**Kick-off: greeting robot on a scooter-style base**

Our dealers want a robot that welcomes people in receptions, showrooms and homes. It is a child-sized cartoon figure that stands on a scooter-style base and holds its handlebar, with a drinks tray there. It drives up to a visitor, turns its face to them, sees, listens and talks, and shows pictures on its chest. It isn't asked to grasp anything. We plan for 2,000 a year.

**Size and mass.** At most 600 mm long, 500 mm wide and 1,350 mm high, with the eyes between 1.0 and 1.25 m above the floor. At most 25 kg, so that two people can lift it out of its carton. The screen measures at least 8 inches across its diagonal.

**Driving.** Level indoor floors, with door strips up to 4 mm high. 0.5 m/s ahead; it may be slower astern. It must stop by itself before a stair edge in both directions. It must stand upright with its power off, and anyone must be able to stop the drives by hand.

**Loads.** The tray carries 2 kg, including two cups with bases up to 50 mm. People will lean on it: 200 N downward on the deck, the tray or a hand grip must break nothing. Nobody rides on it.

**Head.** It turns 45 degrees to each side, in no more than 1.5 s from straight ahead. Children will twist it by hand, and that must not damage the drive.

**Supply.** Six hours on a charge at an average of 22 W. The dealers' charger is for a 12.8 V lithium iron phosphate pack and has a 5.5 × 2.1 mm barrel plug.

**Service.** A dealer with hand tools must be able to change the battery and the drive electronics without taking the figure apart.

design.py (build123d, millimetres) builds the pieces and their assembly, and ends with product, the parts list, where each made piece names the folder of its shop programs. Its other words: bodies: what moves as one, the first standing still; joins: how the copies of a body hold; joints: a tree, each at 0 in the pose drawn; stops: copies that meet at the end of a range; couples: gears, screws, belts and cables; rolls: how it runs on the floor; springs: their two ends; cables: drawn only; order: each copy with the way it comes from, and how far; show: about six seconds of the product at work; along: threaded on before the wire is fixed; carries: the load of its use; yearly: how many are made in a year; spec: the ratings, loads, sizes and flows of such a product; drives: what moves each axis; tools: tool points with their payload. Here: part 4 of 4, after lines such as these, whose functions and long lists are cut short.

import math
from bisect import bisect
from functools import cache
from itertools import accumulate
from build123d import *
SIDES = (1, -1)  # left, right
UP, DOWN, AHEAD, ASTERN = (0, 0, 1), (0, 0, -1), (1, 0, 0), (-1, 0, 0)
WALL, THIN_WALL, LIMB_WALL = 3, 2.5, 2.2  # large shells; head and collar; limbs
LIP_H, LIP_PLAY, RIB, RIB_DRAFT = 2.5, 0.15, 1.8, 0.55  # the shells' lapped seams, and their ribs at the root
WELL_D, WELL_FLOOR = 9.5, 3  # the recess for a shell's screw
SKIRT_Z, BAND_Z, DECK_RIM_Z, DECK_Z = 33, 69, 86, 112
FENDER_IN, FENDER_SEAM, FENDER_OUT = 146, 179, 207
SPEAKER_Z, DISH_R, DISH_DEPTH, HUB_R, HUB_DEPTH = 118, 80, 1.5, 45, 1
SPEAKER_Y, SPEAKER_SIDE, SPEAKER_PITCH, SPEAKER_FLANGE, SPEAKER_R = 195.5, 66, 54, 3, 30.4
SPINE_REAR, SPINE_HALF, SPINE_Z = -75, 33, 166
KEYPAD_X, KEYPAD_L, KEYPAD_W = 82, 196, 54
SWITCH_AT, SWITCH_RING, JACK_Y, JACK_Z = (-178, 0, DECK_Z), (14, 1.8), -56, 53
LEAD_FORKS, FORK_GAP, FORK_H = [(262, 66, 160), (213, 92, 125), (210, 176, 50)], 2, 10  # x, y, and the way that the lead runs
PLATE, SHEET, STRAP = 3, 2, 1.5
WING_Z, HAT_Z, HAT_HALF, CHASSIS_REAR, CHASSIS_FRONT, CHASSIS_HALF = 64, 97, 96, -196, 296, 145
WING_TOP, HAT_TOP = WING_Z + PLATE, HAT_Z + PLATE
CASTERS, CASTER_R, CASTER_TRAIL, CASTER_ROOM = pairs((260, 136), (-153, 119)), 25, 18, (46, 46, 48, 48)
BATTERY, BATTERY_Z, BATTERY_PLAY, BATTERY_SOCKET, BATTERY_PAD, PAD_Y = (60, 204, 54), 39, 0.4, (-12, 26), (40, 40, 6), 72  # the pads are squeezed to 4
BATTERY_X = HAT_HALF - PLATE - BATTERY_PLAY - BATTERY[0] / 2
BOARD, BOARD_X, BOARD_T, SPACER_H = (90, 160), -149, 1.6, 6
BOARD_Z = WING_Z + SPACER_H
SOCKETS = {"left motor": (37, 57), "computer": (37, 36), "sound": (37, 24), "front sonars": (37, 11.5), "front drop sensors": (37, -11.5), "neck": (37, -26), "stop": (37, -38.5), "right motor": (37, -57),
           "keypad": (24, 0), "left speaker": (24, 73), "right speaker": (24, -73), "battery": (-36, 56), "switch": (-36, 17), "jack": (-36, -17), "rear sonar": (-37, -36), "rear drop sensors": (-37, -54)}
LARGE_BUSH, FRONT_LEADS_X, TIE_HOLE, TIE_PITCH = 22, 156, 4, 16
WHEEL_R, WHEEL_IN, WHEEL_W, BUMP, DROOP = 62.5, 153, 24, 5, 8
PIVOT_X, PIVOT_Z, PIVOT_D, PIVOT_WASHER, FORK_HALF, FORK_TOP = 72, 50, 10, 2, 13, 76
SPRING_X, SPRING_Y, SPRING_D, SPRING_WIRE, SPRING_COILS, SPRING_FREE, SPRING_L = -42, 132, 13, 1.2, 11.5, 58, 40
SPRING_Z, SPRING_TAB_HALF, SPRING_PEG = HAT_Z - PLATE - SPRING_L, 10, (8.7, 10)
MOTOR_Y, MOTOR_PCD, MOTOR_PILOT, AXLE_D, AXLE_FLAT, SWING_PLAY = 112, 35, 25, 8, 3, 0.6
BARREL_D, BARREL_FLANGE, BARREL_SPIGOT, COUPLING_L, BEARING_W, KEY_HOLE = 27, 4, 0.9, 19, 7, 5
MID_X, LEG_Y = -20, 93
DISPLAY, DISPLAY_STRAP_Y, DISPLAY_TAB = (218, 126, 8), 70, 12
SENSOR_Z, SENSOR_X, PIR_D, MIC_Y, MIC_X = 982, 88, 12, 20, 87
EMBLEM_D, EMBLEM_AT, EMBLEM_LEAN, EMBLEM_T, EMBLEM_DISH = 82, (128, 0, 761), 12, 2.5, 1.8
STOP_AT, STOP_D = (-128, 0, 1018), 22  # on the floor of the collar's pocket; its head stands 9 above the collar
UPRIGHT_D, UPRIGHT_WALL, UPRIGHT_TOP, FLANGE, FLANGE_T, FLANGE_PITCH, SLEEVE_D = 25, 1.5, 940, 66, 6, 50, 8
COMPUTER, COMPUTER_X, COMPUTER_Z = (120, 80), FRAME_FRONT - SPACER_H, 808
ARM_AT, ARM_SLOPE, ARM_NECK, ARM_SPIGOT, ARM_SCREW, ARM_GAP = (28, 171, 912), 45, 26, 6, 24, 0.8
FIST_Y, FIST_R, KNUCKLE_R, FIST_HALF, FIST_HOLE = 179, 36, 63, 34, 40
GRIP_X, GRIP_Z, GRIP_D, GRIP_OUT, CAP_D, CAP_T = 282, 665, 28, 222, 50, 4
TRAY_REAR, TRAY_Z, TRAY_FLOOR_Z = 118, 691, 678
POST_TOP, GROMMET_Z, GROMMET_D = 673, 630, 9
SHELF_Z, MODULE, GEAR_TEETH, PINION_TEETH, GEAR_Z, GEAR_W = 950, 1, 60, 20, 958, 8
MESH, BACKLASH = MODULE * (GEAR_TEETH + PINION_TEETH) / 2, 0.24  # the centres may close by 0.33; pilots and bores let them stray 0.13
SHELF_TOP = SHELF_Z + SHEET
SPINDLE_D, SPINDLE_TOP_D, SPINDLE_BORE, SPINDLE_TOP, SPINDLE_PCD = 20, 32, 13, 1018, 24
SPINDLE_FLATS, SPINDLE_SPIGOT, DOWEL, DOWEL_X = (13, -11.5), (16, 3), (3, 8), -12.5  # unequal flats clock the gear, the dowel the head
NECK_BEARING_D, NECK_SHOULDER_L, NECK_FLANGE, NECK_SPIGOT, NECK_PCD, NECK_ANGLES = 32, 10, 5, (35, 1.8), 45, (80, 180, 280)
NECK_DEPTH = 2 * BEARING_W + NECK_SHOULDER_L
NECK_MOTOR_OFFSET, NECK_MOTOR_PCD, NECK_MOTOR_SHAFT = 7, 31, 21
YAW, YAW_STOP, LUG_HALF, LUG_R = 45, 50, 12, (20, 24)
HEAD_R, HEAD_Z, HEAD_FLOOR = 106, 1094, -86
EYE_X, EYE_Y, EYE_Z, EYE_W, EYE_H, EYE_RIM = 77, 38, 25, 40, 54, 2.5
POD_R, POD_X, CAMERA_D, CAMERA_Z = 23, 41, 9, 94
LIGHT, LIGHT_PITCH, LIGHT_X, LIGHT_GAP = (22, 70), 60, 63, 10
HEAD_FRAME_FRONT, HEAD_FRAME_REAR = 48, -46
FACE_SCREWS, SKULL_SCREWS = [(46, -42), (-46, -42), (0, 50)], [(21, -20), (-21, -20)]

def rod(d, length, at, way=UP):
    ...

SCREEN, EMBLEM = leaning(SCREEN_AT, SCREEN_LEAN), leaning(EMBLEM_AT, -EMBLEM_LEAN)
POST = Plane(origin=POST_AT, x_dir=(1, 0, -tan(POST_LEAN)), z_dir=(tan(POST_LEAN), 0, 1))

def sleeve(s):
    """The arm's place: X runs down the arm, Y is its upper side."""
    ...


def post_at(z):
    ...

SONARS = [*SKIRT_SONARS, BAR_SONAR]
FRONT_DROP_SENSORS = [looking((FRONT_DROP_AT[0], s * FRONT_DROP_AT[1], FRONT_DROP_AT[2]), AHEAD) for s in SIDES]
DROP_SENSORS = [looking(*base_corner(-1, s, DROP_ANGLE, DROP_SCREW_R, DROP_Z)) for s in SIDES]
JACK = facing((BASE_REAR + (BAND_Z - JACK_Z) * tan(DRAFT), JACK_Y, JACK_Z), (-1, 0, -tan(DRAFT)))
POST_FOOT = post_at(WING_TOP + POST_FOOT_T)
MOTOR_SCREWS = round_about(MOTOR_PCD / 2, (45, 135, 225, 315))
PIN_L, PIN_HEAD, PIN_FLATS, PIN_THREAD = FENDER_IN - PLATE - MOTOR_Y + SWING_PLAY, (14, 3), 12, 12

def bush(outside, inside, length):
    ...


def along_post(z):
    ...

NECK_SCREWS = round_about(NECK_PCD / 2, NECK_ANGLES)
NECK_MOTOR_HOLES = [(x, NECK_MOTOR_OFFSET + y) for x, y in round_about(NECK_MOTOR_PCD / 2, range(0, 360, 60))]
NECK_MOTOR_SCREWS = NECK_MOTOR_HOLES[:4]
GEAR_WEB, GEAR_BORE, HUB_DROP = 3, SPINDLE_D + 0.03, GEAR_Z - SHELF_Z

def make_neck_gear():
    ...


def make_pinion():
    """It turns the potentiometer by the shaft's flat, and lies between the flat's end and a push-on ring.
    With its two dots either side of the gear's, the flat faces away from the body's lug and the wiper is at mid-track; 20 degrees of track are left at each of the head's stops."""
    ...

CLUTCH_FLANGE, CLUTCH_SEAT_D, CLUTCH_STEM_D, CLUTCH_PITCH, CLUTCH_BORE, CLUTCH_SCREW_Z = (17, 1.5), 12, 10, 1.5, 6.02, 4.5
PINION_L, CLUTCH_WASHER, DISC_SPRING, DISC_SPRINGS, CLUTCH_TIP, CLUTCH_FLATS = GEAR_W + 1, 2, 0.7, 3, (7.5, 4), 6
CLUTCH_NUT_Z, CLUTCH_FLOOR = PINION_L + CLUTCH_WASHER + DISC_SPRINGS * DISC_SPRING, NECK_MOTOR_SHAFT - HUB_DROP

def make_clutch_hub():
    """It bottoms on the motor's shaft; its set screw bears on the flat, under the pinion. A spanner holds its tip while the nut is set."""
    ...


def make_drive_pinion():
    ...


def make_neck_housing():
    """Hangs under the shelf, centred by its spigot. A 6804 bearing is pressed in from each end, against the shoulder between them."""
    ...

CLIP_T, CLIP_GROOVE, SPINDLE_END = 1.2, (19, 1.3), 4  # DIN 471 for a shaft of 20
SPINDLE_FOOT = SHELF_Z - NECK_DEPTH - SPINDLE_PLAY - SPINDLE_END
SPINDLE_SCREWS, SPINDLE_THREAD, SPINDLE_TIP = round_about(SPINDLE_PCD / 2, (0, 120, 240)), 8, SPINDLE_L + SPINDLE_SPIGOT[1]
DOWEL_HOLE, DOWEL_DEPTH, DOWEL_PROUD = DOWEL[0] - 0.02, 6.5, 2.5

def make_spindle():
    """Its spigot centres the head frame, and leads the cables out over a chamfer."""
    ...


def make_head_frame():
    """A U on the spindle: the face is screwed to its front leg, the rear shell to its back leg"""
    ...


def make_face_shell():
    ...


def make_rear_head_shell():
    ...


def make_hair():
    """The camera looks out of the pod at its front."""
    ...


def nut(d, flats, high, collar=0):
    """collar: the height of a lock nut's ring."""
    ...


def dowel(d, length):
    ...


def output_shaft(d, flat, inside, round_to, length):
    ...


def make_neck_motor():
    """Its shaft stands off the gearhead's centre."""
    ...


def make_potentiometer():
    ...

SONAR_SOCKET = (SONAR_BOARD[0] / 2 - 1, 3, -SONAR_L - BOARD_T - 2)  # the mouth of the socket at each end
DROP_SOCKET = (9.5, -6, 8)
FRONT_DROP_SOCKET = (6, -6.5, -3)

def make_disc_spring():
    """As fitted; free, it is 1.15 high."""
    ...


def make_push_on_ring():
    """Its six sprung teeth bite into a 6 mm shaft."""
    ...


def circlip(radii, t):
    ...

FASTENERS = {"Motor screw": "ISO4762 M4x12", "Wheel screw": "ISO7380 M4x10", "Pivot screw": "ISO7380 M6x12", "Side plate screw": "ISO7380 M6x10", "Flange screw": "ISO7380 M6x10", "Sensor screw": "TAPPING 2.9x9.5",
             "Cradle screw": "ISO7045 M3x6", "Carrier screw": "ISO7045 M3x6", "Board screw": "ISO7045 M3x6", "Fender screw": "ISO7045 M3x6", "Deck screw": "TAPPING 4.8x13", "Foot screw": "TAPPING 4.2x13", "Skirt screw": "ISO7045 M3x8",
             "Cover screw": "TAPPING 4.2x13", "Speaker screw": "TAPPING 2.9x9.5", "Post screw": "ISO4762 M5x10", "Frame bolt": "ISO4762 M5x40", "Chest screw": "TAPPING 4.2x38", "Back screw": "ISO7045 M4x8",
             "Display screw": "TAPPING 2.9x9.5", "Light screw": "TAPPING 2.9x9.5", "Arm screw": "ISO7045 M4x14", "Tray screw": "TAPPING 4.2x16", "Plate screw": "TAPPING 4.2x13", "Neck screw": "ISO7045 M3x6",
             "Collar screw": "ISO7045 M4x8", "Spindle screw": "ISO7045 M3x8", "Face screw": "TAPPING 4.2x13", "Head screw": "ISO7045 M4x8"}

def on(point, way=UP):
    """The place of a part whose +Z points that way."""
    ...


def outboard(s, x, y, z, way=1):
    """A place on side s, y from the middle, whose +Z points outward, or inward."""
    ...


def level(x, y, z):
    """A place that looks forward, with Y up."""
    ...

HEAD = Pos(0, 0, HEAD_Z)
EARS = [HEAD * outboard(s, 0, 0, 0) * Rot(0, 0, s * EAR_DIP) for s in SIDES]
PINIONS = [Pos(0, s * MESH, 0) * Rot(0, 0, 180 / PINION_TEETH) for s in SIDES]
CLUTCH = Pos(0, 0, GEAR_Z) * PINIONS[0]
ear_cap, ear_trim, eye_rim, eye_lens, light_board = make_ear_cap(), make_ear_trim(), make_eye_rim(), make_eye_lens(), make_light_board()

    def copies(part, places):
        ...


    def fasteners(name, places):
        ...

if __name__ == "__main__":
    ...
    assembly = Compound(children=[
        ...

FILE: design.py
        *copies(bush(FIST_HOLE, GRIP_D, 2 * FIST_HALF - 2), [outboard(s, GRIP_X, FIST_Y - FIST_HALF + 1, GRIP_Z) for s in SIDES]),  # Grip sleeve
        Plane((0, 0, SHELF_Z), AHEAD, DOWN).location * make_neck_housing(),  # Neck housing-1
        *copies(bush(NECK_BEARING_D, 24.3, BEARING_W), [Pos(0, 0, SHELF_Z - z) for z in (BEARING_W, NECK_DEPTH)]),  # Neck bearing outer
        *copies(bush(23.8, SPINDLE_D, BEARING_W), [Pos(0, 0, SHELF_Z - z) for z in (BEARING_W, NECK_DEPTH)]),  # Neck bearing inner
        Pos(0, 0, SPINDLE_FOOT) * make_spindle(),  # Spindle-1
        Pos(DOWEL_X, 0, SPINDLE_TOP + DOWEL_PROUD - DOWEL[1]) * dowel(*DOWEL),  # Head dowel-1
        Pos(0, 0, SPINDLE_FOOT + SPINDLE_END - CLIP_T) * circlip((CLIP_GROOVE[0] / 2, 11.8), CLIP_T),  # Circlip-1
        Pos(0, 0, GEAR_Z) * make_neck_gear(),  # Neck gear-1
        CLUTCH * make_clutch_hub(),  # Clutch hub-1
        CLUTCH * on((2.5 + 3, 0, CLUTCH_SCREW_Z), AHEAD) * rod(3, 3, (0, 0, 0), DOWN),  # Clutch screw-1
        CLUTCH * make_drive_pinion(),  # Drive pinion-1
        CLUTCH * Pos(0, 0, PINION_L) * bush(20, 10.5, CLUTCH_WASHER),  # Clutch washer-1
        *copies(make_disc_spring(), [CLUTCH * on((0, 0, PINION_L + CLUTCH_WASHER + (k + k % 2) * DISC_SPRING), (UP, DOWN)[k % 2]) for k in range(DISC_SPRINGS)]),  # Disc spring
        CLUTCH * Pos(0, 0, CLUTCH_NUT_Z) * nut(CLUTCH_STEM_D, 16, 8.4, 3),  # Clutch nut-1
        Pos(0, 0, GEAR_Z) * PINIONS[1] * make_pinion(),  # Pinion-1
        Pos(0, -MESH, GEAR_Z + GEAR_W) * make_push_on_ring(),  # Push-on ring-1
        Pos(0, MESH, SHELF_Z) * make_neck_motor(),  # Neck motor-1
        Pos(0, 0, SHELF_Z) * PINIONS[0] * output_shaft(6, 2.5, 8, HUB_DROP, NECK_MOTOR_SHAFT),  # Neck motor shaft-1
        Pos(0, 0, SHELF_Z) * PINIONS[1] * make_potentiometer(),  # Potentiometer-1
        Pos(0, 0, SHELF_Z) * PINIONS[1] * output_shaft(6, 2.5, 6, HUB_DROP, 20),  # Potentiometer shaft-1
        Pos(0, -MESH, SHELF_TOP) * nut(8, 13, 4),  # Potentiometer nut-1
        *fasteners("Neck screw", [on((x, y, SHELF_TOP)) for x, y in NECK_SCREWS + [(x, MESH + y) for x, y in NECK_MOTOR_SCREWS]]),  # Neck screw
        HEAD * make_head_frame(),  # Head frame-1
        *fasteners("Spindle screw", [on((x, y, SPINDLE_TOP + SHEET)) for x, y in SPINDLE_SCREWS]),  # Spindle screw
        HEAD * make_face_shell(),  # Face shell-1
        *fasteners("Face screw", [HEAD * on((HEAD_FRAME_FRONT - SHEET, y, z), ASTERN) for y, z in FACE_SCREWS]),  # Face screw
        *copies(eye_rim, [HEAD * level(EYE_X, s * EYE_Y, EYE_Z) for s in SIDES]),  # Eye rim
        *copies(eye_lens, [HEAD * level(EYE_X, s * EYE_Y, EYE_Z) for s in SIDES]),  # Eye lens
        HEAD * make_rear_head_shell(),  # Rear head shell-1

        *fasteners("Head screw", [HEAD * on((HEAD_FRAME_REAR - WELL_FLOOR, y, z), ASTERN) for y, z in SKULL_SCREWS]),  # Head screw
        *copies(ear_cap, EARS),  # Ear cap
        *copies(ear_trim, EARS),  # Ear trim
        HEAD * make_hair(),  # Hair-1
        HEAD * on((POD_X + 20, 0, CAMERA_Z), AHEAD) * (rod(CAMERA_D, 16, (0, 0, 0), DOWN) - rod(5, 0.8, (0, 0, 0), DOWN)),  # Camera-1
    ])


# ---------------------------------------------------------------- product

WHITE, ORANGE, NAVY, BLACK, ZINC = "#f4f3f0 plastic", "#f9760d plastic", "#1b2b4d plastic", "black plastic", "zinc steel"
STEEL, STAINLESS, ALUMINIUM = "mild steel S235", "stainless steel 304", "aluminium 6061-T6"
MADE = [("ABS", NAVY, ["Deck", "Skirt", "Fender", "Fender cover"]), ("PC", "#5c1a26 plastic", ["Front band", "Rear band"]), ("ABS", ORANGE, ["Foot"]), ("HDPE", ORANGE, ["Left leg", "Right leg", "Arm"]),
        ("ABS", WHITE, ["Chest shell", "Back shell", "Collar", "Bar housing", "Tray", "Grip", "Face shell", "Rear head shell", "Ear cap"]), ("ABS", BLACK, ["Hair", "Eye rim"]),
        ("PC", "#c8401a plastic", ["Ear trim"]), ("PC", "#3418d8 plastic", ["Eye lens"]), ("PC", "#241a66 plastic", ["Emblem"]), ("acetal (POM)", "white plastic", ["Neck gear"]), ("PA6", BLACK, ["Pinion", "Drive pinion"]),
        (STEEL, "dark grey paint", ["Chassis", "Post socket", "Post rib"]), (STAINLESS, "polished stainless steel", ["Post", "Post foot", "Crossbar", "Bar plate"]), ("steel C45", "blackened steel", ["Pivot pin", "Axle", "Clutch hub"]),
        (STEEL, ZINC, ["Left side plate", "Right side plate", "Left swing bracket", "Right swing bracket", "Battery cradle", "Board carrier", "Leg flange", "Upright", "Hip bar", "Chest frame", "Neck bracket", "Display strap", "Head frame"]),
        (ALUMINIUM, "aluminium", ["Axle housing", "Neck housing", "Spindle"]), ("spring steel", ZINC, ["Wheel spring"]), ("FR4", "green plastic", ["Control board", "Light board"])]


def thread(d, pitch, start, end, male=False):
    return {"male": male, "d": d, "pitch": pitch, "from": start, "to": end}


def unit(name, finish, material, grams, *threads):
    return {"bought": name, "finish": finish, "material": material, "grams": grams, **({"threads": list(threads)} if threads else {})}


WHEEL_MOTOR = "DC gear motor 42 mm, 12 V 20 W, 50:1, 76 rpm, 1.7 N m, with Hall encoder, shaft 8 x 16"
NECK_MOTOR = "DC gear motor 37 mm, 12 V 2 W, 22 rpm, 0.3 N m"
POTENTIOMETER, CASTER = "angle potentiometer 22 mm, 10k, 340 degrees, without end stops, with locating lug, 6 mm flatted shaft", "swivel castor 50 mm, stem M8 x 10, 30 kg"
STOP_BUTTON, MAIN_SWITCH = "emergency stop button 22 mm, latching, 1 NC, 24 V 3 A", "latching push switch 19 mm, 24 V 15 A"
pieces = {name: {"folder": name.lower().replace(" ", "_"), "material": material, "finish": finish} for material, finish, names in MADE for name in names}
pieces |= {name: {"bought": size} for name, size in FASTENERS.items()}
pieces |= {name: {"bought": size} for name, size in {
    "Set screw": "ISO4026 M4x5", "Pivot washer": "NYLON M10", "Caster nut": "ISO4032 M8", "Frame nut": "ISO7040 M5", "Clutch screw": "ISO4026 M3x3", "Clutch washer": "ISO7089 M10", "Clutch nut": "ISO7040 M10",
    "Deck washer": "ISO7089 M5", "Head dowel": "ISO2338 3x8", "Charge jack": "JACK 5.5x2.1", "Jack nut": "ISO4035 M8x1",
    "Side plate nut": "CLINCH M6", "Shell nut": "CLINCH M4", "Skirt nut": "CLINCH M3", "Standoff": "STANDOFF M3x8", "Spring peg": "STANDOFF M6x10",
    "Potentiometer nut": "ISO4035 M8x0.75", "Axle bearing outer": "BEARING 608", "Axle bearing inner": "BEARING 608", "Neck bearing outer": "BEARING 6804", "Neck bearing inner": "BEARING 6804"}.items()}
pieces |= {
    "Wheel motor": unit(WHEEL_MOTOR, ZINC, "steel", 520, *(thread(4, 0.7, [x, y, 0], [x, y, -8]) for x, y in MOTOR_SCREWS)), "Wheel motor shaft": unit(WHEEL_MOTOR, "steel", "steel", 10),
    "Neck motor": unit(NECK_MOTOR, ZINC, "steel", 170, *(thread(3, 0.5, [x, y, 0], [x, y, -6]) for x, y in NECK_MOTOR_HOLES)), "Neck motor shaft": unit(NECK_MOTOR, "steel", "steel", 6),
    "Potentiometer": unit(POTENTIOMETER, "blue plastic", "steel", 14, thread(8, 0.75, [0, 0, 0], [0, 0, 7], True)), "Potentiometer shaft": unit(POTENTIOMETER, "steel", "steel", 5),
    "Wheel": unit("drive wheel 125 x 24, rubber tyre on a PA hub, flatted bore 8", "black rubber", "PA6", 190),
    "Caster stem": unit(CASTER, ZINC, "steel", 25, thread(8, 1.25, [0, 0, 0], [0, 0, 10], True)), "Caster fork": unit(CASTER, ZINC, "steel", 50),
    "Front caster wheel": unit(CASTER, "#3a3d42 plastic", "polyurethane", 35), "Rear caster wheel": unit(CASTER, "white plastic", "PA6", 35),
    "Battery": unit("LiFePO4 battery pack 12.8 V 12 Ah with protection board, thermistor and XT30 socket", "blue plastic", "PVC", 1200),
    "Battery pad": unit("self-adhesive foam pad 40 x 40 x 6", "black rubber", "foam", 1), "Leg pad": unit("self-adhesive foam pad 12 x 24 x 20", "black rubber", "foam", 0.5),
    "Computer": unit("Android main board 12 V 8 W with Wi-Fi and 2 x 3 W amplifier", "green plastic", "FR4", 95),
    "Display": unit("touch display 9 inch 5 V 3 W with cover glass 218 x 126", "#12628a plastic", "glass", 330), "Camera": unit("USB camera module 2 MP 5 V, 9 mm barrel", "chrome", "steel", 4),
    "Speaker": unit("loudspeaker 66 mm 4 ohm 3 W, closed back, with foam gasket", BLACK, "steel", 70), "Microphone": unit("electret microphone 6 x 3", BLACK, "aluminium", 0.3),
    "Sonar": unit("ultrasonic ranging module 5 V 40 kHz, two 16 mm transducers on a driver board, I2C", "#2c2e33 plastic", "FR4", 10), "Drop sensor": unit("infrared time-of-flight sensor module 5 V, I2C", BLACK, "ABS", 3),
    "Front drop sensor": unit("infrared time-of-flight sensor module 5 V, 8 x 8 zones over 45 degrees, 2 m, 15 Hz, I2C", BLACK, "ABS", 3),
    "Presence sensor": unit("PIR presence sensor 5 V in a 12 mm ABS case", "#b9bcc4 plastic", "ABS", 2), "Keypad": unit("membrane keypad, 9 keys, self-adhesive", "#15161a plastic", "PET", 12),
    "Main switch": unit(MAIN_SWITCH, BLACK, "PA6", 14, thread(19, 1, [0, 0, 0], [0, 0, -10], True)), "Main switch nut": unit("panel nut M19 x 1", "brass", "brass", 3, thread(19, 1, [0, 0, 0], [0, 0, 3])),
    "Stop button": unit(STOP_BUTTON, "red plastic", "PA6", 35, thread(STOP_D, 1, [0, 0, 0], [0, 0, -12], True)), "Stop button nut": unit("panel nut M22 x 1", BLACK, "PA6", 2, thread(STOP_D, 1, [0, 0, 0], [0, 0, 5])),
    "Rivet nut": unit("blind rivet nut M4", "aluminium", "aluminium", 0.6, thread(4, 0.7, [0, 0, 0], [0, 0, -10])), "Bolt sleeve": unit("steel spacer 8 x 5.3 x 25", ZINC, "steel", 5.5),
    "Push-on ring": unit("push-on retaining ring for a 6 mm shaft", "blackened steel", "spring steel", 0.3) | {"flexible": True},
    "Large cable bush": unit("nylon cable bush 22 mm", BLACK, "PA6", 0.6), "Post bush": unit("split nylon cable bush 10 x 10", BLACK, "PA6", 0.2),
    "Grommet": unit("rubber grommet for a 9 mm hole", "black rubber", "rubber", 0.3), "Grip sleeve": unit("foam handle sleeve 28 x 40 x 66", WHITE, "foam", 4),
    "Disc spring": unit("disc spring DIN 2093 C 20 x 10.2 x 0.5", "blackened steel", "spring steel", 0.9) | {"flexible": True},
    "Bearing circlip": unit("circlip DIN 472 22 x 1", "blackened steel", "spring steel", 1.1) | {"flexible": True},
    "Wheel washer": unit("washer ISO 7093 M4", ZINC, "steel", 0.8), "Arm washer": unit("washer ISO 7093 M4", ZINC, "steel", 0.8), "Skirt washer": unit("washer ISO 7093 M3", ZINC, "steel", 0.35),
    "Circlip": unit("circlip DIN 471 20 x 1.2", "blackened steel", "spring steel", 1.3) | {"flexible": True}}


def each(name, *numbers):
    """Copies by their numbers; one number alone counts them."""
    return [f"{name}-{k}" for k in (range(1, numbers[0] + 1) if len(numbers) == 1 else range(numbers[0], numbers[1] + 1))]


def put(copies, way, travel=40):
    return {"put": [copies] if isinstance(copies, str) else copies, "from": list(way), "travel": travel}


def group(name, first, *steps):
    return {"group": name, "steps": [{"put": [first] if isinstance(first, str) else first}, *steps]}


HANDS = [(1, "left", 1), (2, "right", -1)]  # number of the copy, name, side
CLUTCH_STACK = ["Drive pinion-1", "Clutch washer-1", *each("Disc spring", DISC_SPRINGS), "Clutch nut-1"]
CASTER_WHEELS = each("Front caster wheel", 2) + each("Rear caster wheel", 2)
bodies = {"frame": ["Chassis-1"], "neck pinion": ["Neck motor shaft-1", "Clutch hub-1", "Clutch screw-1", *CLUTCH_STACK], "sensor pinion": ["Pinion-1", "Push-on ring-1", "Potentiometer shaft-1"],
          "head": ["Spindle-1", "Circlip-1", "Neck gear-1", "Head frame-1", "Head dowel-1", *each("Shell nut", 13, 14), "Face shell-1", "Rear head shell-1", "Hair-1", "Camera-1", *each("Spindle screw", 3), *each("Face screw", 3), *each("Light screw", 4),
                   *(copy for name in ("Neck bearing inner", "Eye rim", "Eye lens", "Light board", "Head screw", "Ear cap", "Ear trim") for copy in each(name, 2))]}
joints = [{"name": "head yaw", "type": "hinge", "on": "frame", "moves": "head", "at": [0, 0, SHELF_Z], "axis": UP, "range": [-YAW_STOP, YAW_STOP]},  # from stop to stop
          *({"name": name, "type": "hinge", "on": "frame", "moves": name, "at": [0, s * MESH, GEAR_Z], "axis": UP} for name, s in (("neck pinion", 1), ("sensor pinion", -1)))]
NUT_SEATS = {"Hip bar-1": each("Shell nut", 4), "Neck bracket-1": each("Shell nut", 5, 12), "Head frame-1": each("Shell nut", 13, 14), "Chassis-1": each("Side plate nut", 6),
             "Board carrier-1": each("Skirt nut", 2) + each("Standoff", 6), "Chest frame-1": each("Standoff", 7, 10),
             "Left swing bracket-1": ["Spring peg-1"], "Left side plate-1": ["Spring peg-2"], "Right swing bracket-1": ["Spring peg-3"], "Right side plate-1": ["Spring peg-4"]}
joins = [["Post socket-1", "Chassis-1", "weld"], *([rib, other, "weld"] for rib in each("Post rib", 2) for other in ("Chassis-1", "Post socket-1")),  # TIG fillets
         *([copy, "Post-1", "weld"] for copy in ("Post foot-1", "Crossbar-1", "Bar plate-1")), ["Bar plate-1", "Crossbar-1", "weld"],
         ["Keypad-1", "Deck-1", "glue"], ["Display-1", "Chest shell-1", "glue"], *([pad, seat, "glue"] for name, seat in (("Battery pad", "Chassis-1"), ("Leg pad", "Hip bar-1")) for pad in each(name, 2)),  # adhesive film or tape
         ["Emblem-1", "Chest shell-1", "glue"], ["Presence sensor-1", "Chest shell-1", "glue"], ["Camera-1", "Hair-1", "glue"],
         *([cap_, shell, "snap"] for cap_ in ["Hair-1", *each("Ear cap", 2)] for shell in ("Face shell-1", "Rear head shell-1")),  # cement on the face shell also keeps the ear caps from turning
         ["Circlip-1", "Spindle-1", "snap"], ["Pinion-1", "Potentiometer shaft-1", "press"], ["Push-on ring-1", "Potentiometer shaft-1", "clamp"],
         ["Head dowel-1", "Spindle-1", "press"], ["Grommet-1", "Post-1", "snap"],
         *([copy, "Chassis-1", "press"] for copy in [*each("Large cable bush", 3), "Post bush-1"]),  # the bushes snap in
         *([copy, sheet, "press"] for sheet, nuts in NUT_SEATS.items() for copy in nuts),  # clinched, after plating or painting
         *([f"Rivet nut-{k}", f"Arm-{(k + 1) // 2}", "crimp"] for k in range(1, 5))]
stops, springs, drive_steps = [], [], []
SWING_RISE = WHEEL_R - PIVOT_Z
SWING = [round(math.degrees(math.asin((SWING_RISE + lift) / math.hypot(PIVOT_X, SWING_RISE)) - math.atan(SWING_RISE / PIVOT_X)), 2) for lift in (-DROOP, BUMP)]


def caster_steps(k):
    return [put([f"Caster stem-{k}", f"Caster fork-{k}", CASTER_WHEELS[k - 1]], DOWN), put(f"Caster nut-{k}", UP, 15)]


for k, hand, s in HANDS:
    out, inward, bracket, side_plate = (0, s, 0), (0, -s, 0), f"{hand.title()} swing bracket-1", f"{hand.title()} side plate-1"
    outer, inner = each("Axle bearing outer", 2 * k - 1, 2 * k), each("Axle bearing inner", 2 * k - 1, 2 * k)
    motor_screws = each("Motor screw", 4 * k - 3, 4 * k)
    bodies[f"{hand} swing"] = [bracket, f"Wheel motor-{k}", f"Axle housing-{k}", f"Bearing circlip-{k}", *NUT_SEATS[bracket], *outer, *motor_screws]
    bodies[f"{hand} wheel"] = [f"{name}-{k}" for name in ("Wheel", "Wheel motor shaft", "Axle", "Set screw", "Wheel washer", "Wheel screw")] + inner
    joints += [{"name": f"{hand} swing", "type": "hinge", "on": "frame", "moves": f"{hand} swing", "at": [PIVOT_X, s * (MOTOR_Y + PIN_L / 2), PIVOT_Z], "axis": [0, 1, 0], "range": SWING},  # down into the floor's dips, and up over its ridges
               {"name": f"{hand} wheel", "type": "hinge", "on": f"{hand} swing", "moves": f"{hand} wheel", "at": [0, s * (WHEEL_IN + WHEEL_W / 2), WHEEL_R], "axis": [0, 1, 0]}]
    stops += [{"joint": f"{hand} swing", "at": end, "between": [f"Axle housing-{k}", side_plate]} for end in SWING]
    springs += [{"copy": f"Wheel spring-{k}", "from": [f"{hand} swing", [SPRING_X, s * SPRING_Y, SPRING_Z]], "to": ["frame", [SPRING_X, s * SPRING_Y, SPRING_Z + SPRING_L]]}]
    joins += [[f"Upright-{k}", f"Leg flange-{k}", "weld"], [f"Microphone-{k}", "Chest shell-1", "glue"], [f"Eye rim-{k}", "Face shell-1", "glue"], [f"Eye lens-{k}", "Face shell-1", "glue"],
              [f"Ear trim-{k}", f"Ear cap-{k}", "glue"], [f"Large cable bush-{k + 3}", f"Upright-{k}", "press"], [f"Grip sleeve-{k}", f"Grip-{k}", "glue"],
              [f"Neck bearing outer-{k}", "Neck housing-1", "press"], *([ring_, f"Axle housing-{k}", "press"] for ring_ in outer), [f"Bearing circlip-{k}", f"Axle housing-{k}", "snap"]]
    drive_steps += [
        group(f"{hand} hub", f"Axle housing-{k}", put([outer[0], inner[0]], out), put([outer[1], inner[1]], out), put(f"Bearing circlip-{k}", out, 15)),
        group(f"{hand} swing", bracket, put(NUT_SEATS[bracket], DOWN, 15), put([f"Wheel motor-{k}", f"Wheel motor shaft-{k}"], inward), put(f"Axle-{k}", out), put(f"@{hand} hub", out, 70), put(motor_screws, out)),
        group(f"{hand} drive", side_plate, put(NUT_SEATS[side_plate], UP, 15), *caster_steps(k + 2), put(f"Pivot washer-{k}", inward), put(f"@{hand} swing", inward, 70), put(f"Pivot pin-{k}", inward, 50),
              put(f"Pivot screw-{k}", out), put(f"Wheel spring-{k}", ASTERN, 25)),  # the spring is squeezed by hand to pass between its pegs
        put(f"@{hand} drive", DOWN, 80), *caster_steps(k),
        group(f"{hand} cover", f"Fender cover-{k}", put(f"Speaker-{k}", inward), put(each("Speaker screw", 4 * k - 3, 4 * k), inward)),
        group(f"{hand} arm", f"Arm-{k}", put(each("Rivet nut", 2 * k - 1, 2 * k), -sleeve(s).x_dir)), group(f"{hand} grip", f"Grip-{k}", put(f"Grip sleeve-{k}", inward, 100)),
        group(f"{hand} ear", f"Ear cap-{k}", put(f"Ear trim-{k}", inward))]
for k, ((x, y), caster_wheel_) in enumerate(zip(CASTERS, CASTER_WHEELS), 1):
    bodies |= {f"caster {k}": [f"Caster fork-{k}"], f"caster wheel {k}": [caster_wheel_]}
    joints += [{"name": f"caster {k}", "type": "hinge", "on": "frame", "moves": f"caster {k}", "at": [x, y, WING_Z - 6], "axis": UP},
               {"name": f"caster wheel {k}", "type": "hinge", "on": f"caster {k}", "moves": f"caster wheel {k}", "at": [x - CASTER_TRAIL, y, CASTER_R], "axis": [0, 1, 0]}]


def sonar_steps(k):
    """From inside: down behind the wall, then its cans into their holes."""
    return [{"put": [f"Sonar-{k}"], "path": [list(SONARS[k - 1].z_dir * -5.5), [0, 0, 40]]}, put(f"Sensor screw-{k}", UP)]


def arm_steps(k, hand, s):
    """The fist goes over the crossbar's end, and then the spigot into its sleeve. Washers and screws come from behind, under the chest frame's ear."""
    along = sleeve(s).x_dir
    return [{"put": [f"@{hand} arm"], "path": [list(along * (ARM_SPIGOT + 2)), [0, s * 90, 0]]}, {"put": each("Arm washer", 2 * k - 1, 2 * k), "path": [list(along * -36), [-18, 0, 4], [-70, 0, 10]]},
            put(each("Arm screw", 2 * k - 1, 2 * k), -along, 130), put(f"@{hand} grip", (0, s, 0), 120)]


def both(step):
    return [entry for k, hand, s in HANDS for entry in step(k, hand, (0, s, 0))]


order = [
    group("chassis", "Chassis-1", put("Post socket-1", UP), put("Post rib-1", (0, 1, 0)), put("Post rib-2", (0, -1, 0)), put(NUT_SEATS["Chassis-1"], UP, 15)), {"put": ["@chassis"]}, put(each("Large cable bush", 3), DOWN, 15),
    *both(lambda k, hand, out: [group(f"{hand} upright", f"Leg flange-{k}", put(f"Upright-{k}", UP), put(f"Large cable bush-{k + 3}", UP, 15)), put(f"@{hand} upright", UP)]), put(each("Flange screw", 8), DOWN),
    *drive_steps, put(each("Side plate screw", 6), DOWN, 70),
    *both(lambda k, hand, out: [put(f"Fender-{k}", out, 60), put(each("Fender screw", 4 * k - 3, 4 * k), out), put(f"Wheel-{k}", out), put(f"Wheel washer-{k}", out), put(f"Wheel screw-{k}", out), put(f"Set screw-{k}", DOWN, 20)]),
    group("deck", "Deck-1", put("Keypad-1", UP), put("Main switch-1", UP), put("Main switch nut-1", DOWN), put(each("Foot", 2), UP), put(each("Foot screw", 4), DOWN), put(each("Drop sensor", 2), DOWN), put(each("Sensor screw", 6, 7), DOWN)),
    put("@deck", UP, 900), put(each("Deck washer", 8), DOWN), put(each("Deck screw", 8), DOWN),
    group("bar housing", "Bar housing-1", *sonar_steps(5)),
    group("post", "Post-1", put("Post foot-1", DOWN), put("Crossbar-1", (0, 1, 0), 260), put("Bar plate-1", ASTERN), put("Grommet-1", POST.x_dir, 15), put("@bar housing", -POST.z_dir, 620)),
    put("@post", POST.z_dir, 160), put(each("Post screw", 3), DOWN), put("Post bush-1", DOWN, 20), put("Left leg-1", UP, 820), put("Right leg-1", UP, 820),
    group("neck bearings", "Neck housing-1", put(["Neck bearing outer-2", "Neck bearing inner-2"], DOWN), put(["Neck bearing outer-1", "Neck bearing inner-1"], UP)),
    # The pinion goes on with the head's lug in the middle of its slot and the timing dots together; U1 then learns the zero from the two hard stops.
    group("spindle", "Spindle-1", put("Head dowel-1", UP, 15)),
    group("neck", "Neck bracket-1", put(each("Shell nut", 5, 8), AHEAD, 15), put(each("Shell nut", 9, 12), DOWN, 15), put("@neck bearings", DOWN), put(["Neck motor-1", "Neck motor shaft-1"], DOWN), put(each("Neck screw", 7), UP),
          put("Clutch hub-1", UP), put("Clutch screw-1", Vector(AHEAD).rotate(Axis.Z, 180 / PINION_TEETH), 10), put(["Potentiometer-1", "Potentiometer shaft-1"], DOWN),
          put("Potentiometer nut-1", UP), put("Neck gear-1", UP), put("@spindle", UP, 70), put("Circlip-1", DOWN, 15), *(put(copy, UP, 20) for copy in CLUTCH_STACK), put("Pinion-1", UP), put("Push-on ring-1", UP, 15)),
    group("chest frame", "Chest frame-1", put(each("Standoff", 7, 10), AHEAD, 15)), group("hip bar", "Hip bar-1", put(NUT_SEATS["Hip bar-1"], AHEAD, 15), put(each("Leg pad", 2), DOWN, 15)),
    put(each("Bolt sleeve", 4), ASTERN), {"put": ["@hip bar"], "path": [[0, 0, 8], [-60, 0, 0]]}, put("@neck", UP, 100), put(each("Frame bolt", 4), ASTERN, 50), put("@chest frame", AHEAD, 70), put(each("Frame nut", 4), AHEAD),
    # The four leads are let down through the uprights now, plug first, one on each side of the bolts' sleeves; then the base is closed.
    group("board", "Board carrier-1", put(each("Skirt nut", 2), UP, 15), put(each("Standoff", 6), DOWN, 15), put("Control board-1", UP), put(each("Board screw", 6), UP)), put("@board", DOWN, 90), put(each("Carrier screw", 4), DOWN),
    put(each("Battery pad", 2), DOWN, 80), put("Battery-1", DOWN, 100), put("Battery cradle-1", DOWN, 70), put(each("Cradle screw", 4), DOWN), put(["Front band-1", "Rear band-1"], DOWN, 100),
    group("skirt", "Skirt-1", *(step for k in range(1, 5) for step in sonar_steps(k)), put("Charge jack-1", JACK.z_dir), put("Jack nut-1", -JACK.z_dir, 15)), put("@skirt", DOWN, 100),
    put(each("Skirt washer", 6), DOWN), put(each("Skirt screw", 6), DOWN),
    *both(lambda k, hand, out: [put(f"@{hand} cover", out), put(each("Cover screw", 4 * k - 3, 4 * k), out)]),
    group("chest", "Chest shell-1", put("Emblem-1", EMBLEM.z_dir), put("Light board-3", ASTERN), put(each("Light screw", 5, 6), -EMBLEM.z_dir, 20), put("Presence sensor-1", AHEAD), put(each("Microphone", 2), ASTERN),
          put("Display-1", ASTERN, 150), put(each("Display strap", 2), ASTERN), put(each("Display screw", 4), ASTERN)),
    {"put": ["@chest"], "path": [[50, 0, 0], [25, 0, 100], [0, 0, 320]]}, put(each("Chest screw", 4), ASTERN, 70),
    *(step for k, hand, s in HANDS for step in arm_steps(k, hand, s)),
    put("Computer-1", ASTERN), put(each("Board screw", 7, 10), ASTERN),
    group("tray", "Tray-1", put(each("Front drop sensor", 2), DOWN), put(each("Sensor screw", 8, 11), DOWN)),
    {"put": ["@tray"], "path": [[0, 0, 10], [16, 0, 34], [240, 0, 0]]}, put(each("Tray screw", 2) + each("Plate screw", 2), DOWN, 130),
    put("Back shell-1", ASTERN, 100), put(each("Back screw", 8), ASTERN, 110),
    group("collar", "Collar-1", put("Stop button-1", UP, 50), put("Stop button nut-1", DOWN, 50)), put("@collar", UP, 90), put(each("Collar screw", 4), UP, 70),
    group("head frame", "Head frame-1", put(NUT_SEATS["Head frame-1"], AHEAD, 15)), put("@head frame", UP), put(each("Spindle screw", 3), UP),
    group("face", "Face shell-1", put(each("Eye rim", 2), AHEAD), put(each("Eye lens", 2), AHEAD), put(each("Light board", 2), ASTERN), put(each("Light screw", 4), ASTERN)),
    {"put": ["@face"], "path": [[12, 0, 12], [90, 0, 0]]}, put(each("Face screw", 3), ASTERN), {"put": ["Rear head shell-1"], "path": [[0.1 - LIP_H, 0, 0], [-16, 0, 24], [-90, 0, 40]]}, put(each("Head screw", 2), ASTERN, 70),
    *both(lambda k, hand, out: [put(f"@{hand} ear", out)]), group("hair", "Hair-1", put("Camera-1", AHEAD)), put("@hair", UP)]


def cable(d, *route, finish="black rubber"):
    """Through these points; a body's name among them holds for the points after it."""
    held, points = "frame", []
    for entry in route:
        if isinstance(entry, str):
            held = entry
        else:
            points.append((held, Vector(entry)))
    legs = [b - a for (_, a), (_, b) in zip(points, points[1:])]
    ways = [(a + b).normalized() for a, b in zip(legs[:1] + legs, legs + legs[-1:])]
    return {"d": d, "finish": finish, "through": [[held, [round(v, 1) for v in at], [round(v, 2) for v in way]] for (held, at), way in zip(points, ways)]}


def twin(d, *route):
    """A red and a black core, side by side."""
    apart = Vector(0.3, 0.4, 0.3) * d
    return [cable(d, *(at if isinstance(at, str) else Vector(at) + apart * s for at in route), finish=finish) for s, finish in zip(SIDES, ("red rubber", "black rubber"))]


def triple(d, *route):
    """A twin lead for the supply, and a yellow signal core beside it."""
    return [*twin(d, *route), cable(d, *(Vector(at) + Vector(0, 1.4 * d, 0) for at in route), finish="yellow rubber")]


PLUG_Z, DUCT_Z = BOARD_Z + BOARD_T + 7, (HAT_TOP + DECK_Z - WALL) / 2  # the duct lies between the chassis' crown and the deck


def plug(name, aside=0):
    x, y = SOCKETS[name]
    return Vector(BOARD_X + x, y + aside, PLUG_Z)


def to_duct(name, aside=0):
    """Up from a socket, and forward on to the crown."""
    at = plug(name, aside)
    return [at, at + (0, 0, 6), at + (5, 0, 18), (at.X + 17, at.Y, DUCT_Z)]


def to_tunnel(name, aside=0):
    """Up from a socket, and forward under the crown."""
    at = plug(name, aside)
    return [at, at + (0, 0, 5), at + (8, 0, 13), at + (22, 0, 11)]


def riser(name, s, aside, dx, dy):
    """Through the tunnel, and up inside an upright, past its bolts' sleeves."""
    y, x, lane = plug(name, aside).Y, MID_X + dx, s * LEG_Y + dy
    return [*to_tunnel(name, aside), (-68 + dx - s * dy / 2, y + s * 10, 86), (-46 + dx - s * dy, s * 62 + dy, 80), (x - 12, lane - s * 5, 83), (x, lane, 98), *((x, lane, z) for z in (120, 420, 726, UPRIGHT_TOP - 15, UPRIGHT_TOP + 8))]


def from_computer(y):
    """Back from its upper row of sockets, and up toward the top of the chest frame."""
    return [(COMPUTER_X - dx, y, COMPUTER_Z + dz) for dx, dz in ((6.6, 33), (14, 35), (19, 50), (11, 67))]


def to_chest_sensor(x, y):
    """Over the chest frame, and up behind the display."""
    return [*from_computer(y), (0, y, 880), (46, y, 892), (62, y, 930), (64, y, 970), (x - 6, y, SENSOR_Z), (x, y, SENSOR_Z)]


def through_neck(y, dx, dy):
    return [*from_computer(y), (dx - 5, dy, 900), (dx, dy, SPINDLE_FOOT), "head", (dx, dy, SPINDLE_TOP + 6)]


def sensor_plug(place, socket, end, up=0):
    """Out of the socket at one end of a sensor module."""
    x, y, z = socket
    return [place.from_local_coords((end * (x + out), y + up, z)) for out in (0, 7)]


def sonar_plug(number, end, up=0):
    return sensor_plug(SONARS[number - 1], SONAR_SOCKET, end, up)


def drop_plug(number, up):
    """At the end that faces the middle."""
    place = DROP_SENSORS[number - 1]
    return sensor_plug(place, DROP_SOCKET, -math.copysign(1, place.x_dir.Y * place.origin.Y), up)


def to_front_drop(s, up):
    """Out of the bar housing over its rear rim, and back under the tray's edge."""
    return [(262, s * 84, 655 + up), (257, s * 104, 667 + up), (247, s * 115, 673 + up / 2), (226, s * 117, 673 + up), (208, s * 113, 672.5 + up),
            *sensor_plug(FRONT_DROP_SENSORS[s < 0], FRONT_DROP_SOCKET, -s, up)[::-1]]


def up_the_post(dy):
    """From under the wing, up inside the post and out through its grommet."""
    way = [Vector(POST_FOOT.X, 0, WING_Z - 7), POST_FOOT, *map(post_at, (130, 380, GROMMET_Z - 30)), *(GROMMET.from_local_coords(at) for at in ((4, 0, -5), (12, 0, 0), (20, 0, 0)))]
    return [at + (0, dy, 0) for at in way]


def down_to(name):
    return [plug(name) + (0, 0, 6), plug(name)]


# Rails: battery 12.8 V behind a 15 A fuse and the main switch, 9 A at most, clipped by D3; motor rail 12.8 V through Q2 and relay K1, 6.8 A; 5 V 2 A from U5;
# a regulated 12 V 1.6 A from U8 for the computer. U8 lies behind a resettable 3 A fuse, the stop loop behind one of 0.3 A, the charger behind one of 4 A and a diode. The computer makes its own 5 V.
# Wheel motors: MOSFET bridges behind U2 and U3. U1 reads each winding's current through U6 and U7 and holds it to 3.2 A, driving and braking; the Hall encoders share the six-core cables.
# U1 ramps the speed at 0.5 m/s2, to 0.5 m/s ahead and 0.25 astern, and holds the wheels at rest.
# Neck motor: bridge U4, limited to 0.4 A; the potentiometer goes to an analogue input of U1. They share a five-core lead in the right upright.
# Stop button: it feeds K1's coil and Q2's gate drive, so two switches in series cut all three motors without U1; its lead rises in the right upright. A charger in the jack makes U1 open both too.
# K1 closes without current, and Q2 then raises the rail in 4 ms, at 3.3 A. U1 reads the rail and tries each switch alone at every start.
# Stopped or without power, K2 and K3 short the wheel motors' windings; on a 1:12 ramp it then creeps at about 0.03 m/s. There is no holding brake: it is parked on level floors.
# Sonars: an I2C bus from U1 to five ranging modules, four in the skirt and one up the post. Drop sensors: a second I2C bus, with a lead up the post for the front ones. Keypad: a resistor ladder on an analogue input.
# Computer: one lead for 12 V and the 3.3 V serial line, one for the speakers, in the left upright. It feeds display, camera, presence sensor, microphones and the three light boards.
# Presence sensor: three cores, for 5 V, ground and its output, which goes to an input of the computer.
# Every lead has its own keyed plug; those in the uprights are 12 x 4.5 at most, and pass beside the sleeves. Each has 200 mm to spare, so that a cover or carrier can be drawn off first,
# and is tied to the holes in chassis and chest frame. Plugs, ties and spare length aren't drawn
PACK, SWITCH = Vector(BATTERY_X + BATTERY_SOCKET[0], BATTERY_SOCKET[1], BATTERY_Z + BATTERY[2] + 7), Vector(SWITCH_AT) - (0, 0, 20)
GROMMET, FORK_LEAD_Z = POST.offset(along_post(GROMMET_Z)), SKIRT_Z + WALL + 4
cables = [
    *twin(2.8, PACK, PACK + (0, 0, 6), PACK + (-16, -2, 22), (-30, 23, 116), (-62, 28, DUCT_Z), (-100, 33, DUCT_Z), (-150, 37, DUCT_Z), (-166, 40, DUCT_Z - 2), plug("battery") + (7, -8, 14), *down_to("battery")),
    *twin(2.8, SWITCH, SWITCH + (2, 0, -4), SWITCH + (11, 3, -6), SWITCH + (16, 12, -3), SWITCH + (7, 18, 1), plug("switch") + (3, 0, 12), *down_to("switch")),
    *twin(1.8, JACK.offset(-13).origin, JACK.offset(-17).origin, (-188, JACK_Y - 7, JACK_Z), (-194, JACK_Y - 15, 55), (-199.5, JACK_Y - 12, 65), (-199.5, JACK_Y, 84), (-198, -40, 96), plug("jack") + (-5, -6, 15), *down_to("jack")),
    cable(1, *to_duct("keypad"), (-70, 0, DUCT_Z), (-30, 0, 120), (KEYPAD_X - 14, 0, 142), (KEYPAD_X, 0, SPINE_Z - 8), (KEYPAD_X, 0, SPINE_Z)),
    cable(2, *to_duct("front sonars"), (-66, 11.5, DUCT_Z), (0, 11, 110), (110, 8, 108), (146, 5, 90), (FRONT_LEADS_X, 4, WING_Z), (164, 12, 52), (190, 34, 47), (232, 52, 47), (276, 54, 48), (300, 50, 56), *sonar_plug(1, 1, 2)[::-1]),
    cable(2, *sonar_plug(1, -1, 2), (300, -50, 56), (279, -53, 48), (229, -52, 46), (212, -36, 42), (POST_FOOT.X, -11, 44), *up_the_post(1.2), (302, 10, 635), (304, 32, 646), (306, 41, 656), *sonar_plug(5, 1)[::-1]),
    cable(2, *sonar_plug(4, 1), (-198, -41, 61), (-199.5, -42, 71), (-196, -40, 85), plug("rear sonar") + (-4, -1, 11), *down_to("rear sonar")),
    cable(2, *to_duct("front drop sensors"), (-66, -11.5, DUCT_Z), (0, -11, 110), (110, -8, 108), (146, -5, 90), (FRONT_LEADS_X, -4, WING_Z), (166, -3, 48), (POST_FOOT.X - 11, -2, 45), *up_the_post(-1.2),
          (301, -10, 634), (297, -30, 640), (277, -66, 646), *to_front_drop(-1, -1)),
    cable(2, *to_front_drop(-1, 1)[::-1], (261, -60, 648), (252, -42, 647), (250, 0, 647), (252, 42, 647), (261, 60, 648), *to_front_drop(1, 1)),
    cable(2, *down_to("rear drop sensors")[::-1], (-187, -62, 91), (-193, -96, 89), (-199, -126, 87), *drop_plug(2, -2)[::-1]),
    cable(2, *drop_plug(2, 2), (-204, -116, 93), (-204.5, 0, 94), (-204, 116, 93), *drop_plug(1, 2)[::-1]),
    cable(4, *riser("computer", 1, 0, 0, 7), (MID_X - 16, 97, 964), (-54, 90, 946), (-56, 74, 870), (-50, 60, 822), (COMPUTER_X - 19, 52, COMPUTER_Z), (COMPUTER_X - 8.6, 52, COMPUTER_Z)),
    cable(3, *riser("sound", 1, 0, 0, -7), (MID_X - 14, 84, 962), (-48, 79, 946), (-50, 64, 874), (-49, 55, 836), (COMPUTER_X - 17, 52, COMPUTER_Z + 14), (COMPUTER_X - 8.6, 52, COMPUTER_Z + 14)),
    *twin(1.5, *riser("neck", -1, 3, 2.5, 7), (MID_X + 16, -86, 964), (14, -82, 946), (32, -50, 890), (34, 0, 864), (14, 40, 868), (0, MESH + NECK_MOTOR_OFFSET, 886), (0, MESH + NECK_MOTOR_OFFSET, SHELF_Z - 56)),
    cable(3, *riser("neck", -1, -2, -2, 7), (MID_X + 15, -90, 968), (12, -88, 950), (12, -72, 922), (3, -50, 918), (0, -MESH, 932), (0, -MESH, SHELF_Z - 11)),
    *twin(1.5, *riser("stop", -1, 0, 0, -7), (MID_X - 14, -97, 962), (-58, -82, 966), (-94, -42, 962), Vector(STOP_AT) + (8, -8, -54), Vector(STOP_AT) - (0, 0, 42), Vector(STOP_AT) - (0, 0, 36)),
    cable(3, *from_computer(-30), (0, -30, 880), (60, -30, 866), SCREEN.from_local_coords((-30, -40, -DISPLAY[2] - 10)), SCREEN.from_local_coords((-30, -40, -DISPLAY[2]))),
    *triple(1.2, *to_chest_sensor(SENSOR_X - 9, 0)), *(core for s in SIDES for core in twin(1.2, *to_chest_sensor(MIC_X - 3, s * MIC_Y))),
    *twin(1.2, *from_computer(28), (0, 26, 878), (30, 20, 850), (64, 6, 788), EMBLEM.offset(-40).origin, EMBLEM.offset(-EMBLEM_T - LIGHT_GAP - BOARD_T - 6).origin),
    cable(2.5, *through_neck(6, -3, 0), (-14, 0, 1080), (-6, 0, 1150), (22, 0, HEAD_Z + CAMERA_Z - 4), (POD_X - 4, 0, HEAD_Z + CAMERA_Z), (POD_X + 4, 0, HEAD_Z + CAMERA_Z))]
for k, hand, s in HANDS:
    first, second, third = ((x, s * y, FORK_LEAD_Z) for x, y, _ in LEAD_FORKS)
    cables += [
        cable(4, *to_tunnel(f"{hand} motor"), (-72, s * 44, 72), (-62, s * 24, 56), (-48, s * 14, 57), f"{hand} swing", (-30, s * 13, WHEEL_R), (-17.5, s * 13, WHEEL_R)),
        *twin(1.4, *to_duct(f"{hand} speaker")[:2], plug(f"{hand} speaker") + (2, s * 2, 21), (-116, s * 86, DUCT_Z), (-100, s * 104, DUCT_Z), (-85, s * 130, HAT_TOP + 4), (-84, s * FENDER_IN, HAT_TOP + 4), (-82, s * 170, 105),
              (-64, s * 185, 112), (-SPEAKER_R - 10, s * 186, SPEAKER_Z), (-SPEAKER_R, s * 186, SPEAKER_Z)),
        cable(2, *sonar_plug(1, s, -2), (305, s * 53, 48), (286, s * 60, 41), first, (235, s * 76, FORK_LEAD_Z), second, (198, s * 134, FORK_LEAD_Z), third, (222, s * 188, 44), (235, s * 195, 53), *sonar_plug(k + 1, s)[::-1]),
        *twin(1.2, *through_neck(s * 13, 2, s * 3), (8, s * 16, 1070), (26, s * 34, HEAD_Z + EYE_Z - 5), (LIGHT_X - 15, s * EYE_Y, HEAD_Z + EYE_Z), (LIGHT_X - BOARD_T - 6, s * EYE_Y, HEAD_Z + EYE_Z))]

product = {
    "name": "Greeting robot on a scooter-style base", "yearly": 2000, "pieces": pieces, "bodies": bodies, "joins": joins, "joints": joints, "cables": cables, "order": order,
    "springs": springs, "stops": stops + [{"joint": "head yaw", "at": end, "between": ["Neck gear-1", "Neck bracket-1"]} for end in (-YAW_STOP, YAW_STOP)],
    "couples": [{"follows": name, "drive": "head yaw", "ratio": -GEAR_TEETH / PINION_TEETH, "between": [copy, "Neck gear-1"]} for copy, name in (("Drive pinion-1", "neck pinion"), ("Pinion-1", "sensor pinion"))],
    "drives": [*({"joint": f"{hand} wheel", "by": [f"Wheel motor-{k}", f"Wheel motor shaft-{k}"], "rated": 1.7, "peak": 2.7, "speed": 456} for k, hand, _ in HANDS),
               {"joint": "head yaw", "by": ["Neck motor-1", "Neck motor shaft-1"], "rated": 0.8, "peak": 1.6, "speed": 44}],
    "rolls": {"along": AHEAD, "wheels": [[f"{hand} wheel", f"Wheel-{k}"] for k, hand, _ in HANDS] + [[f"caster wheel {k}", copy] for k, copy in enumerate(CASTER_WHEELS, 1)]},
    "tools": [{"on": "Tray-1", "at": [215, 0, TRAY_FLOOR_Z], "payload_kg": 2}], "carries": [{"on": ["Tray-1"], "newtons": 20}],
    "show": [{"move": {"roll": 320}, "seconds": 2}, {"light": True, "move": {"head yaw": YAW}, "seconds": 1}, {"move": {"head yaw": -YAW}, "seconds": 2}, {"move": {"head yaw": 0, "roll": 0}, "seconds": 2}],
    "spec": {"grams": 18000, "size": [None, None, HEAD_Z + HEAD_R], "volts": 12.8, "watts": 22, "run_hours": 6,
             "loads": [{"on": copy, "newtons": 200, "way": DOWN} for copy in ("Deck-1", "Tray-1", "Grip-1")]}}  # a foot or a hand leans on it; nobody rides on it
